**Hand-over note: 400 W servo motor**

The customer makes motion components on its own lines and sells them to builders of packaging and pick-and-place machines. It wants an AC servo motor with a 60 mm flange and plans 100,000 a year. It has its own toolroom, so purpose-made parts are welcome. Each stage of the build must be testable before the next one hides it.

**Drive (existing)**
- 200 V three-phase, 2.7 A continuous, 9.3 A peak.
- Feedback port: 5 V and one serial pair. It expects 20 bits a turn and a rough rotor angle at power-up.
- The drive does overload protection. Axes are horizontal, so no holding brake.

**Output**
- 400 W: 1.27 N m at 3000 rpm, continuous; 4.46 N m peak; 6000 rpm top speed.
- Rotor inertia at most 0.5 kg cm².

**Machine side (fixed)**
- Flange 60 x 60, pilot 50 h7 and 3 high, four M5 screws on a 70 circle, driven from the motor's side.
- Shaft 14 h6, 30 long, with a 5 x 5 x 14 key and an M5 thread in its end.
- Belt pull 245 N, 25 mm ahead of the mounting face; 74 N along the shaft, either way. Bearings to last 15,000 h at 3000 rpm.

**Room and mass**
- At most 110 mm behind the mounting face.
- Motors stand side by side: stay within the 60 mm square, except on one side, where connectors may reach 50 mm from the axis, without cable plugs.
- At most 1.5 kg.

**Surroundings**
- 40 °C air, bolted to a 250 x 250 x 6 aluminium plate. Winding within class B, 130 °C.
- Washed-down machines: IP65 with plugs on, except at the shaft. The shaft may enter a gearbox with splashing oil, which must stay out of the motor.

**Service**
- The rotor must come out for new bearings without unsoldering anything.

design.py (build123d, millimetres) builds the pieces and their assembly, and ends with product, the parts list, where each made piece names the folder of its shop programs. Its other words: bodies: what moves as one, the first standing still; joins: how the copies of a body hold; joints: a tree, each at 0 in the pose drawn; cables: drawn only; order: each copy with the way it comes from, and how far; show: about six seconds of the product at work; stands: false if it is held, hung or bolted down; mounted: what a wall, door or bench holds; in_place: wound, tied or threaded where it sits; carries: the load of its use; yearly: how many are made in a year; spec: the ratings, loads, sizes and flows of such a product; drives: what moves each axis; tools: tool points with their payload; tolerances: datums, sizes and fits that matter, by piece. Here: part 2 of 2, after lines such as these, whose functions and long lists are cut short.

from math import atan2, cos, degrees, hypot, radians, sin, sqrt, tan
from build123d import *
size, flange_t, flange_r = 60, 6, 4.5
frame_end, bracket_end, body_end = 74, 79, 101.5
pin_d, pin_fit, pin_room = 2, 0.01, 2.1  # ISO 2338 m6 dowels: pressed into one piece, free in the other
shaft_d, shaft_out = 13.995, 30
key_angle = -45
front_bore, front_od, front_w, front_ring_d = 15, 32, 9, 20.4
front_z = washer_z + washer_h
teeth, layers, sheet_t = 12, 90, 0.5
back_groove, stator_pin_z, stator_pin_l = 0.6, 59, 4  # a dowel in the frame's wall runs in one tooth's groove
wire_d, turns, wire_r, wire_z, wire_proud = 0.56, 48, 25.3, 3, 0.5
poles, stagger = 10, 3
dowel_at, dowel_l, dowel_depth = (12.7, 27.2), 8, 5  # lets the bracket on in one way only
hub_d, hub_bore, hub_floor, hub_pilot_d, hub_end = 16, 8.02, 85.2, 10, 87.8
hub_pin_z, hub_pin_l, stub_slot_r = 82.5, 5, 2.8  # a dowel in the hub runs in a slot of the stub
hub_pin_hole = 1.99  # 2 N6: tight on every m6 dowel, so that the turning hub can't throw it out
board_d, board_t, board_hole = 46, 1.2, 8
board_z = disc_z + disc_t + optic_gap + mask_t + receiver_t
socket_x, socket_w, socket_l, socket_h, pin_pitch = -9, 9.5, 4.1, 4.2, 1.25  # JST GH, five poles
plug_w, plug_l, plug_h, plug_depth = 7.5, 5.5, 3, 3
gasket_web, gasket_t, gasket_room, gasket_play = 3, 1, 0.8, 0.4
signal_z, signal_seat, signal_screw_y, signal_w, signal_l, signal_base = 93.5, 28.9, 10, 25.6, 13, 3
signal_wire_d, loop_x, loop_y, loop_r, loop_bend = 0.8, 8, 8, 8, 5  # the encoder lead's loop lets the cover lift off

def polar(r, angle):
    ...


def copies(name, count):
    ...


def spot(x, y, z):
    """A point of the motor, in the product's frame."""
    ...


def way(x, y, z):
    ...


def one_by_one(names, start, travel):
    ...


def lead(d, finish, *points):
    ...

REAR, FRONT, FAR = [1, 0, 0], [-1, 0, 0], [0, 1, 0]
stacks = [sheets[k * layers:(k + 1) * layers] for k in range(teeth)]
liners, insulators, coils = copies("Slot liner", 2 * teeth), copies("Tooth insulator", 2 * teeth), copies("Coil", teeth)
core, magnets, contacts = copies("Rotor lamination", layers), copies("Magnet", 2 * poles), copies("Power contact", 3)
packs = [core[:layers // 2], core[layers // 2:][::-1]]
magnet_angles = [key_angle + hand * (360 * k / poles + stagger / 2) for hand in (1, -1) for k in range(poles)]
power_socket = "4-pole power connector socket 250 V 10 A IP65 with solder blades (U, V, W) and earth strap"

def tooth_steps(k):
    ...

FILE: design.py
def signal_wire(k, finish):
    """One core of the flat encoder lead: through the window, round the loop above the board and into the plug."""
    low, near, far = board_z + board_t + socket_h / 2, loop_x + loop_r, loop_x - loop_r
    middle = [(signal_seat + gasket_room, 0, signal_z, 180), (near + loop_bend, 0, signal_z, 180), (near, loop_bend, signal_z, 90), (near, loop_y, signal_z, 90),
              (loop_x, loop_y + loop_r, signal_z, 180), (far, loop_y, low + 0.4, 270), (far, loop_bend, low + 0.4, 270), (far - loop_bend, 0, low, 180),
              (socket_x + plug_l - plug_depth - 1.5, 0, low, 180)]
    aside = [polar((k - 2) * pin_pitch, heading - 90) for *_, heading in middle]
    return lead(signal_wire_d, finish, *[((x + dx, y + dy, z), (*polar(1, heading), 0)) for (x, y, z, heading), (dx, dy) in zip(middle, aside)])


def made(folder, material, finish, **more):
    return {"folder": folder, "material": material, "finish": finish, **more}


def bought(name, material, finish, **more):
    return {"bought": name, "material": material, "finish": finish, **more}


product = {
    "name": "400 W AC servo motor, 60 mm flange, with oil seal and 20-bit encoder",
    "yearly": 100000,
    # Every machine screw but the earth screw comes with a locking patch on its thread.
    "pieces": {
        "Frame": made("frame", "aluminium A380", "#1c1d1c paint", inside="aluminium"),  # pilot and mounting face are masked and stay bare
        "Rear bracket": made("rear_bracket", "aluminium A380", "#1c1d1c paint", inside="aluminium"),
        "Encoder cover": made("encoder_cover", "PBT-GF30 V0", "#1f201f plastic"),
        "Label": made("label", "PET", "white plastic"),  # its print includes the hot-surface sign
        "Label film": made("label_film", "PET", "clear"),
        "Stator dowel": {"bought": f"ISO2338 {pin_d}x{stator_pin_l}"},
        "Bracket dowel": {"bought": f"ISO2338 {pin_d}x{dowel_l}"},
        "Stator lamination": made("stator_lamination", "electrical steel M400-50A", "steel"),
        "Slot liner": made("slot_liner", "PET", "#efe9d2 plastic"),
        "Tooth insulator": made("tooth_insulator", "PBT-GF30 V0", "#e6e2d6 plastic"),
        "Coil": bought(f"enamelled copper wire {wire_d} mm class F, {turns} turns", "copper", "copper", grams=12.1),
        "Connection board": made("connection_board", "FR4", "green plastic"),
        "Potting": bought("epoxy potting resin, 1.2 W/mK", "resin", "#9a6a2c plastic", grams=35),
        "Shaft": made("shaft", "steel C45", "steel"),
        "Key": bought("parallel key DIN 6885 A 5x5x14", "steel C45", "steel"),
        "Rotor lamination": made("rotor_lamination", "electrical steel M400-50A", "steel"),
        "Magnet": bought("NdFeB arc magnet N45SH, nickel plated", "steel", "nickel", grams=3.5),
        "Balance plate": made("balance_plate", "brass C260", "brass"),
        "Magnet sleeve": made("magnet_sleeve", "stainless steel 304", "stainless steel"),
        "Front bearing inner ring": {"bought": "BEARING 6002", "grams": 9},
        "Front bearing outer ring": {"bought": "BEARING 6002", "grams": 21},
        "Rear bearing inner ring": {"bought": "BEARING 6001", "grams": 6},
        "Rear bearing outer ring": {"bought": "BEARING 6001", "grams": 16},
        "Wave washer": bought("wave spring washer for a 32 bearing bore, 3 waves, 3.4 x 0.4 strip, 3.3 free, 89 N at 1.5", "spring steel", "blackened steel", flexible=True),
        "Oil seal": bought("radial shaft oil seal 14x22x4 NBR", "rubber NBR", "black rubber", grams=2),
        "Bearing retainer": made("bearing_retainer", "structural steel S355", "zinc steel"),
        "Retainer screw": {"bought": "ISO7045 M2x12"},
        "Frame O-ring": bought("ORING 53x1.5", "rubber NBR", "black rubber"),
        "Cover O-ring": bought("ORING 50x1.5", "rubber NBR", "black rubber"),
        "Bracket screw": {"bought": "ISO4762 M3x8", "finish": "blackened steel"},
        "Encoder hub": made("encoder_hub", "brass C360", "brass"),
        "Hub dowel": {"bought": f"ISO2338 {pin_d}x{hub_pin_l}"},
        "Hub screw": {"bought": "ISO7045 M3x8"},
        "Code disc": bought("chrome-on-glass code disc 30 x 10 x 1, 1024 lines, index and three pole tracks", "glass", "chrome", grams=1.6),
        "Encoder frame": made("encoder_frame", "PPS-GF40", "#4a4038 plastic"),
        "Encoder lamp": bought("collimated infrared LED 850 nm 20 mA, to 125 C", "glass", "gold", grams=0.3),
        "Slit mask": bought("chrome-on-glass reticle 4.6 x 4.6, index and pole slits 0.15 long", "glass", "clear"),
        "Light receiver": bought("photodiode array chip for encoders, QFN-16 5 x 5, 3.3 V, to 125 C", "resin", "black plastic"),
        "Encoder board": made("encoder_board", "FR4", "green plastic"),
        "Encoder screw": {"bought": "ISO7045 M2.5x16"},
        "Board socket": bought("JST GH 5-pole board socket 50 V 1 A, to 105 C", "PA6", "#efe9d2 plastic"),
        "Board plug": bought("JST GH 5-pole keyed plug 50 V 1 A, to 105 C", "PA6", "white plastic"),
        "Cover screw": {"bought": "ISO7045 M3x20", "finish": "blackened steel"},
        "Receptacle gasket": made("receptacle_gasket", "rubber NBR", "black rubber"),
        "Power gasket": made("power_gasket", "rubber NBR", "black rubber"),
        "Power receptacle": bought(power_socket, "PBT-GF30 V0", "black plastic", grams=3.5),
        "Power contact": bought(power_socket, "brass C260", "tin"),
        "Earth terminal": bought(power_socket, "brass C260", "tin"),
        "Earth lock washer": {"bought": "DIN137 M3"},  # captive on its screw
        "Earth screw": {"bought": "ISO7045 M3x5"},
        "Encoder receptacle": bought("5-pole encoder connector socket 30 V 1 A IP65", "PBT-GF30 V0", "black plastic", grams=5),
        "Power receptacle screw": {"bought": "ISO7045 M2x6"},
        "Encoder receptacle screw": {"bought": "TAPPING 2.2x9.5"},
    },
    "bodies": {
        "frame": ["Frame-1"],
        "rotor": ["Shaft-1", "Key-1", *core, *magnets, "Balance plate-1", "Balance plate-2", "Magnet sleeve-1",
                  "Front bearing inner ring-1", "Rear bearing inner ring-1", "Encoder hub-1", "Hub dowel-1", "Hub screw-1", "Code disc-1"],
    },
    "joins": [
        *[[a, b, "glue"] for stack in stacks + packs for a, b in zip(stack, stack[1:])],  # the strip's bonding varnish, baked
        *[[stack[-1], "Potting-1", "glue"] for stack in stacks],  # the resin wets every sheet, and the frame's shrink fit grips the ring of teeth as a whole
        ["Potting-1", "Frame-1", "glue"],
        ["Stator dowel-1", "Frame-1", "press"],
        ["Bracket dowel-1", "Frame-1", "press"],
        *[[piece, "Connection board-1", "solder"] for piece in coils + contacts],
        *[[piece, "Potting-1", "glue"] for piece in coils + insulators + contacts + ["Power receptacle-1"]],
        *[[sheet, "Shaft-1", "press"] for sheet in core + ["Balance plate-1", "Balance plate-2"]],
        *[[magnet, f"Balance plate-{k // poles + 1}", "glue"] for k, magnet in enumerate(magnets)],  # each tile is bonded chiefly to the sheets under it
        *[[magnet, "Magnet sleeve-1", "glue"] for magnet in magnets],
        ["Key-1", "Shaft-1", "press"],  # an h9 key tapped into an N9 keyway
        ["Front bearing inner ring-1", "Shaft-1", "press"],
        ["Rear bearing inner ring-1", "Shaft-1", "press"],
        ["Oil seal-1", "Frame-1", "press"],
        ["Hub dowel-1", "Encoder hub-1", "press"],
        ["Code disc-1", "Encoder hub-1", "glue"],
        ["Encoder lamp-1", "Encoder frame-1", "glue"],
        ["Encoder lamp-1", "Encoder board-1", "solder"],
        ["Light receiver-1", "Encoder board-1", "solder"],
        ["Slit mask-1", "Light receiver-1", "glue"],
        ["Board socket-1", "Encoder board-1", "solder"],
        ["Board plug-1", "Board socket-1", "press"],
        ["Label-1", "Frame-1", "glue"],
        ["Label film-1", "Label-1", "glue"],
    ],
    "joints": [{"name": "shaft", "type": "hinge", "on": "frame", "moves": "rotor", "at": spot(0, 0, front_z + front_w / 2), "axis": REAR}],
    "drives": [{"joint": "shaft", "by": ["Coil-1", "Magnet-1"], "rated": 1.27, "peak": 4.46, "speed": 6000 * 6, "brake": False}],
    "tools": [{"on": "Shaft-1", "at": spot(0, 0, -25), "payload_kg": 25}],
    # Power: 200 V three-phase, 2.7 A rated and 9.3 A peak, by the drive's cable to the keyed power receptacle. Its U, V and W blades
    # (0.48 mm2) are soldered straight onto the connection board, which puts four coils in series in each phase and closes the star.
    # Earth: the receptacle's fourth blade, whose strap has its own screw and lock washer on the frame's bare seat;
    # the bracket's bare, turned face is screwed to the frame's. No power lead hangs loose, and none goes to the bracket.
    # Encoder: 5 V, 0.1 A from the drive, 0 V, the RS-485 pair and the shield, from the encoder receptacle to the plug on the board.
    # The board makes 3.3 V for receiver, processor and transceiver, and feeds the lamp.
    # There is no brake or thermistor; fuse, overload protection, dynamic braking and safe torque-off are the drive's.
    "cables": [signal_wire(k, f"{colour} plastic") for k, colour in enumerate(("red", "black", "blue", "white", "green"))],
    "order": [
        {"put": ["Frame-1"]},
        {"put": ["Stator dowel-1"], "from": FAR, "travel": 8},
        {"put": ["Bracket dowel-1"], "from": REAR, "travel": 10},
        {"group": "stator", "steps": [
            *[step for k in range(teeth) for step in (tooth_steps(k), {"put": [f"@tooth {k + 1}"], "from": REAR, "travel": 61})],
            {"put": ["Connection board-1"], "from": REAR, "travel": 10}]},
        {"put": ["@stator"], "from": REAR, "travel": 71},  # into the frame at 170 C, the groove under the board's pads along the dowel
        {"put": ["Power gasket-1"], "from": FAR, "travel": 15},
        {"put": ["Power receptacle-1", *contacts, "Earth terminal-1"], "from": FAR, "travel": 15},
        {"put": copies("Power receptacle screw", 2), "from": FAR, "travel": 15},
        *one_by_one(["Earth lock washer-1", "Earth screw-1"], FAR, 15),  # then the blades are soldered and inspected through the open rear
        {"put": ["Potting-1"], "in_place": "poured"},  # under vacuum, round a PTFE-clad mandrel that seals on the bearing's boss; 1500 V test
        {"put": ["Wave washer-1"], "from": REAR, "travel": 75},
        {"group": "rotor", "steps": [
            {"put": ["Shaft-1"]},
            {"put": ["Balance plate-1"], "from": REAR, "travel": 75},
            *[step for k, pack in enumerate(packs) for step in (  # each pack is stacked on a keyed arbor and baked, then pressed on as one
                {"group": f"pack {k + 1}", "steps": one_by_one(pack, REAR, 5)}, {"put": [f"@pack {k + 1}"], "from": REAR, "travel": 75})],
            {"put": ["Balance plate-2"], "from": REAR, "travel": 75},
            *[{"put": [magnet], "from": way(*polar(1, angle), 0), "travel": 10} for magnet, angle in zip(magnets, magnet_angles)],  # a north pole at the keyway
            {"put": ["Magnet sleeve-1"], "from": REAR, "travel": 75},
            {"put": ["Front bearing inner ring-1", "Front bearing outer ring-1"], "from": FRONT, "travel": 46},
            {"put": ["Bearing retainer-1"], "from": REAR, "travel": 20},
            {"put": ["Rear bearing inner ring-1", "Rear bearing outer ring-1"], "from": REAR, "travel": 20},
            {"group": "bracket", "steps": [
                {"put": ["Rear bracket-1"]},
                {"put": ["Frame O-ring-1"], "from": FRONT, "travel": 8},
                {"put": ["Cover O-ring-1"], "from": REAR, "travel": 8}]},
            {"put": ["@bracket"], "from": REAR, "travel": 22},
            {"put": copies("Retainer screw", 3), "from": REAR, "travel": 20}]},  # 0.1 N m each
        {"put": ["@rotor"], "from": REAR, "travel": 111},  # between the centres of a jig, which keeps the magnets off the teeth
        {"put": copies("Bracket screw", 4), "from": REAR, "travel": 20},
        {"put": ["Oil seal-1"], "from": FRONT, "travel": 35},
        *one_by_one(["Encoder frame-1", "Encoder lamp-1"], REAR, 15),
        {"group": "hub", "steps": [{"put": ["Encoder hub-1"]}, {"put": ["Hub dowel-1"], "from": way(*polar(1, key_angle), 0), "travel": 8}]},
        *one_by_one(["@hub", "Hub screw-1", "Code disc-1"], REAR, 18),  # the disc is centred on the turning shaft, its index over the hub's dowel, then bonded
        {"group": "encoder board", "steps": [
            {"put": ["Encoder board-1"]},
            {"put": ["Board socket-1"], "from": REAR, "travel": 6},
            *one_by_one(["Light receiver-1", "Slit mask-1"], FRONT, 6)]},  # a camera sets the mask to the board's two peg holes as it is bonded
        {"put": ["@encoder board"], "from": REAR, "travel": 12},
        {"put": copies("Encoder screw", 3), "from": REAR, "travel": 22},
        {"put": ["Board plug-1"], "from": FAR, "travel": 8},  # phasing: the shaft is spun, and the index's angle to the back-EMF is stored in the processor
        {"group": "cover", "steps": [  # the plug is passed through the window first
            {"put": ["Encoder cover-1"]},
            *one_by_one(["Receptacle gasket-1", "Encoder receptacle-1"], FAR, 15),
            {"put": copies("Encoder receptacle screw", 2), "from": FAR, "travel": 22}]},
        {"put": ["@cover"], "from": REAR, "travel": 25},
        {"put": copies("Cover screw", 4), "from": REAR, "travel": 30},
        {"put": ["Key-1"], "from": way(*polar(1, key_angle), 0), "travel": 10},
        *one_by_one(["Label-1", "Label film-1"], FAR, 10),
    ],
    "show": [
        {"move": {"shaft": 90}, "seconds": 0.7}, {"move": {"shaft": 180}, "seconds": 0.7}, {"move": {"shaft": -180}, "seconds": 1.2},
        {"move": {"shaft": 1080}, "seconds": 2.4, "steady": True}, {"move": {"shaft": 720}, "seconds": 1},
    ],
    "tolerances": {"Encoder hub": {"features": [{"at": [(hub_d + hub_bore) / 4, 0, hub_pin_z], "d": hub_pin_hole, "size": "H6"}]}},
    "stands": False,
    "mounted": ["Frame-1"],
    "carries": [{"on": ["Shaft-1"], "newtons": 245}],
    "spec": {
        "size": [shaft_out + body_end, None, size], "grams": 1220, "volts": 200, "watts": 400, "ip": 65,
        "mates": [["Frame-1", "PCD 70"], ["Shaft-1", "M5"]],
        "loads": [{"on": "Shaft-1", "newtons": 245, "way": [0, 0, -1], "at": spot(0, 0, -25)}, {"on": "Shaft-1", "newtons": 74, "way": REAR, "at": spot(0, 0, -shaft_out)},
                  {"joint": "shaft", "newton_metres": 4.46}],
    },
}
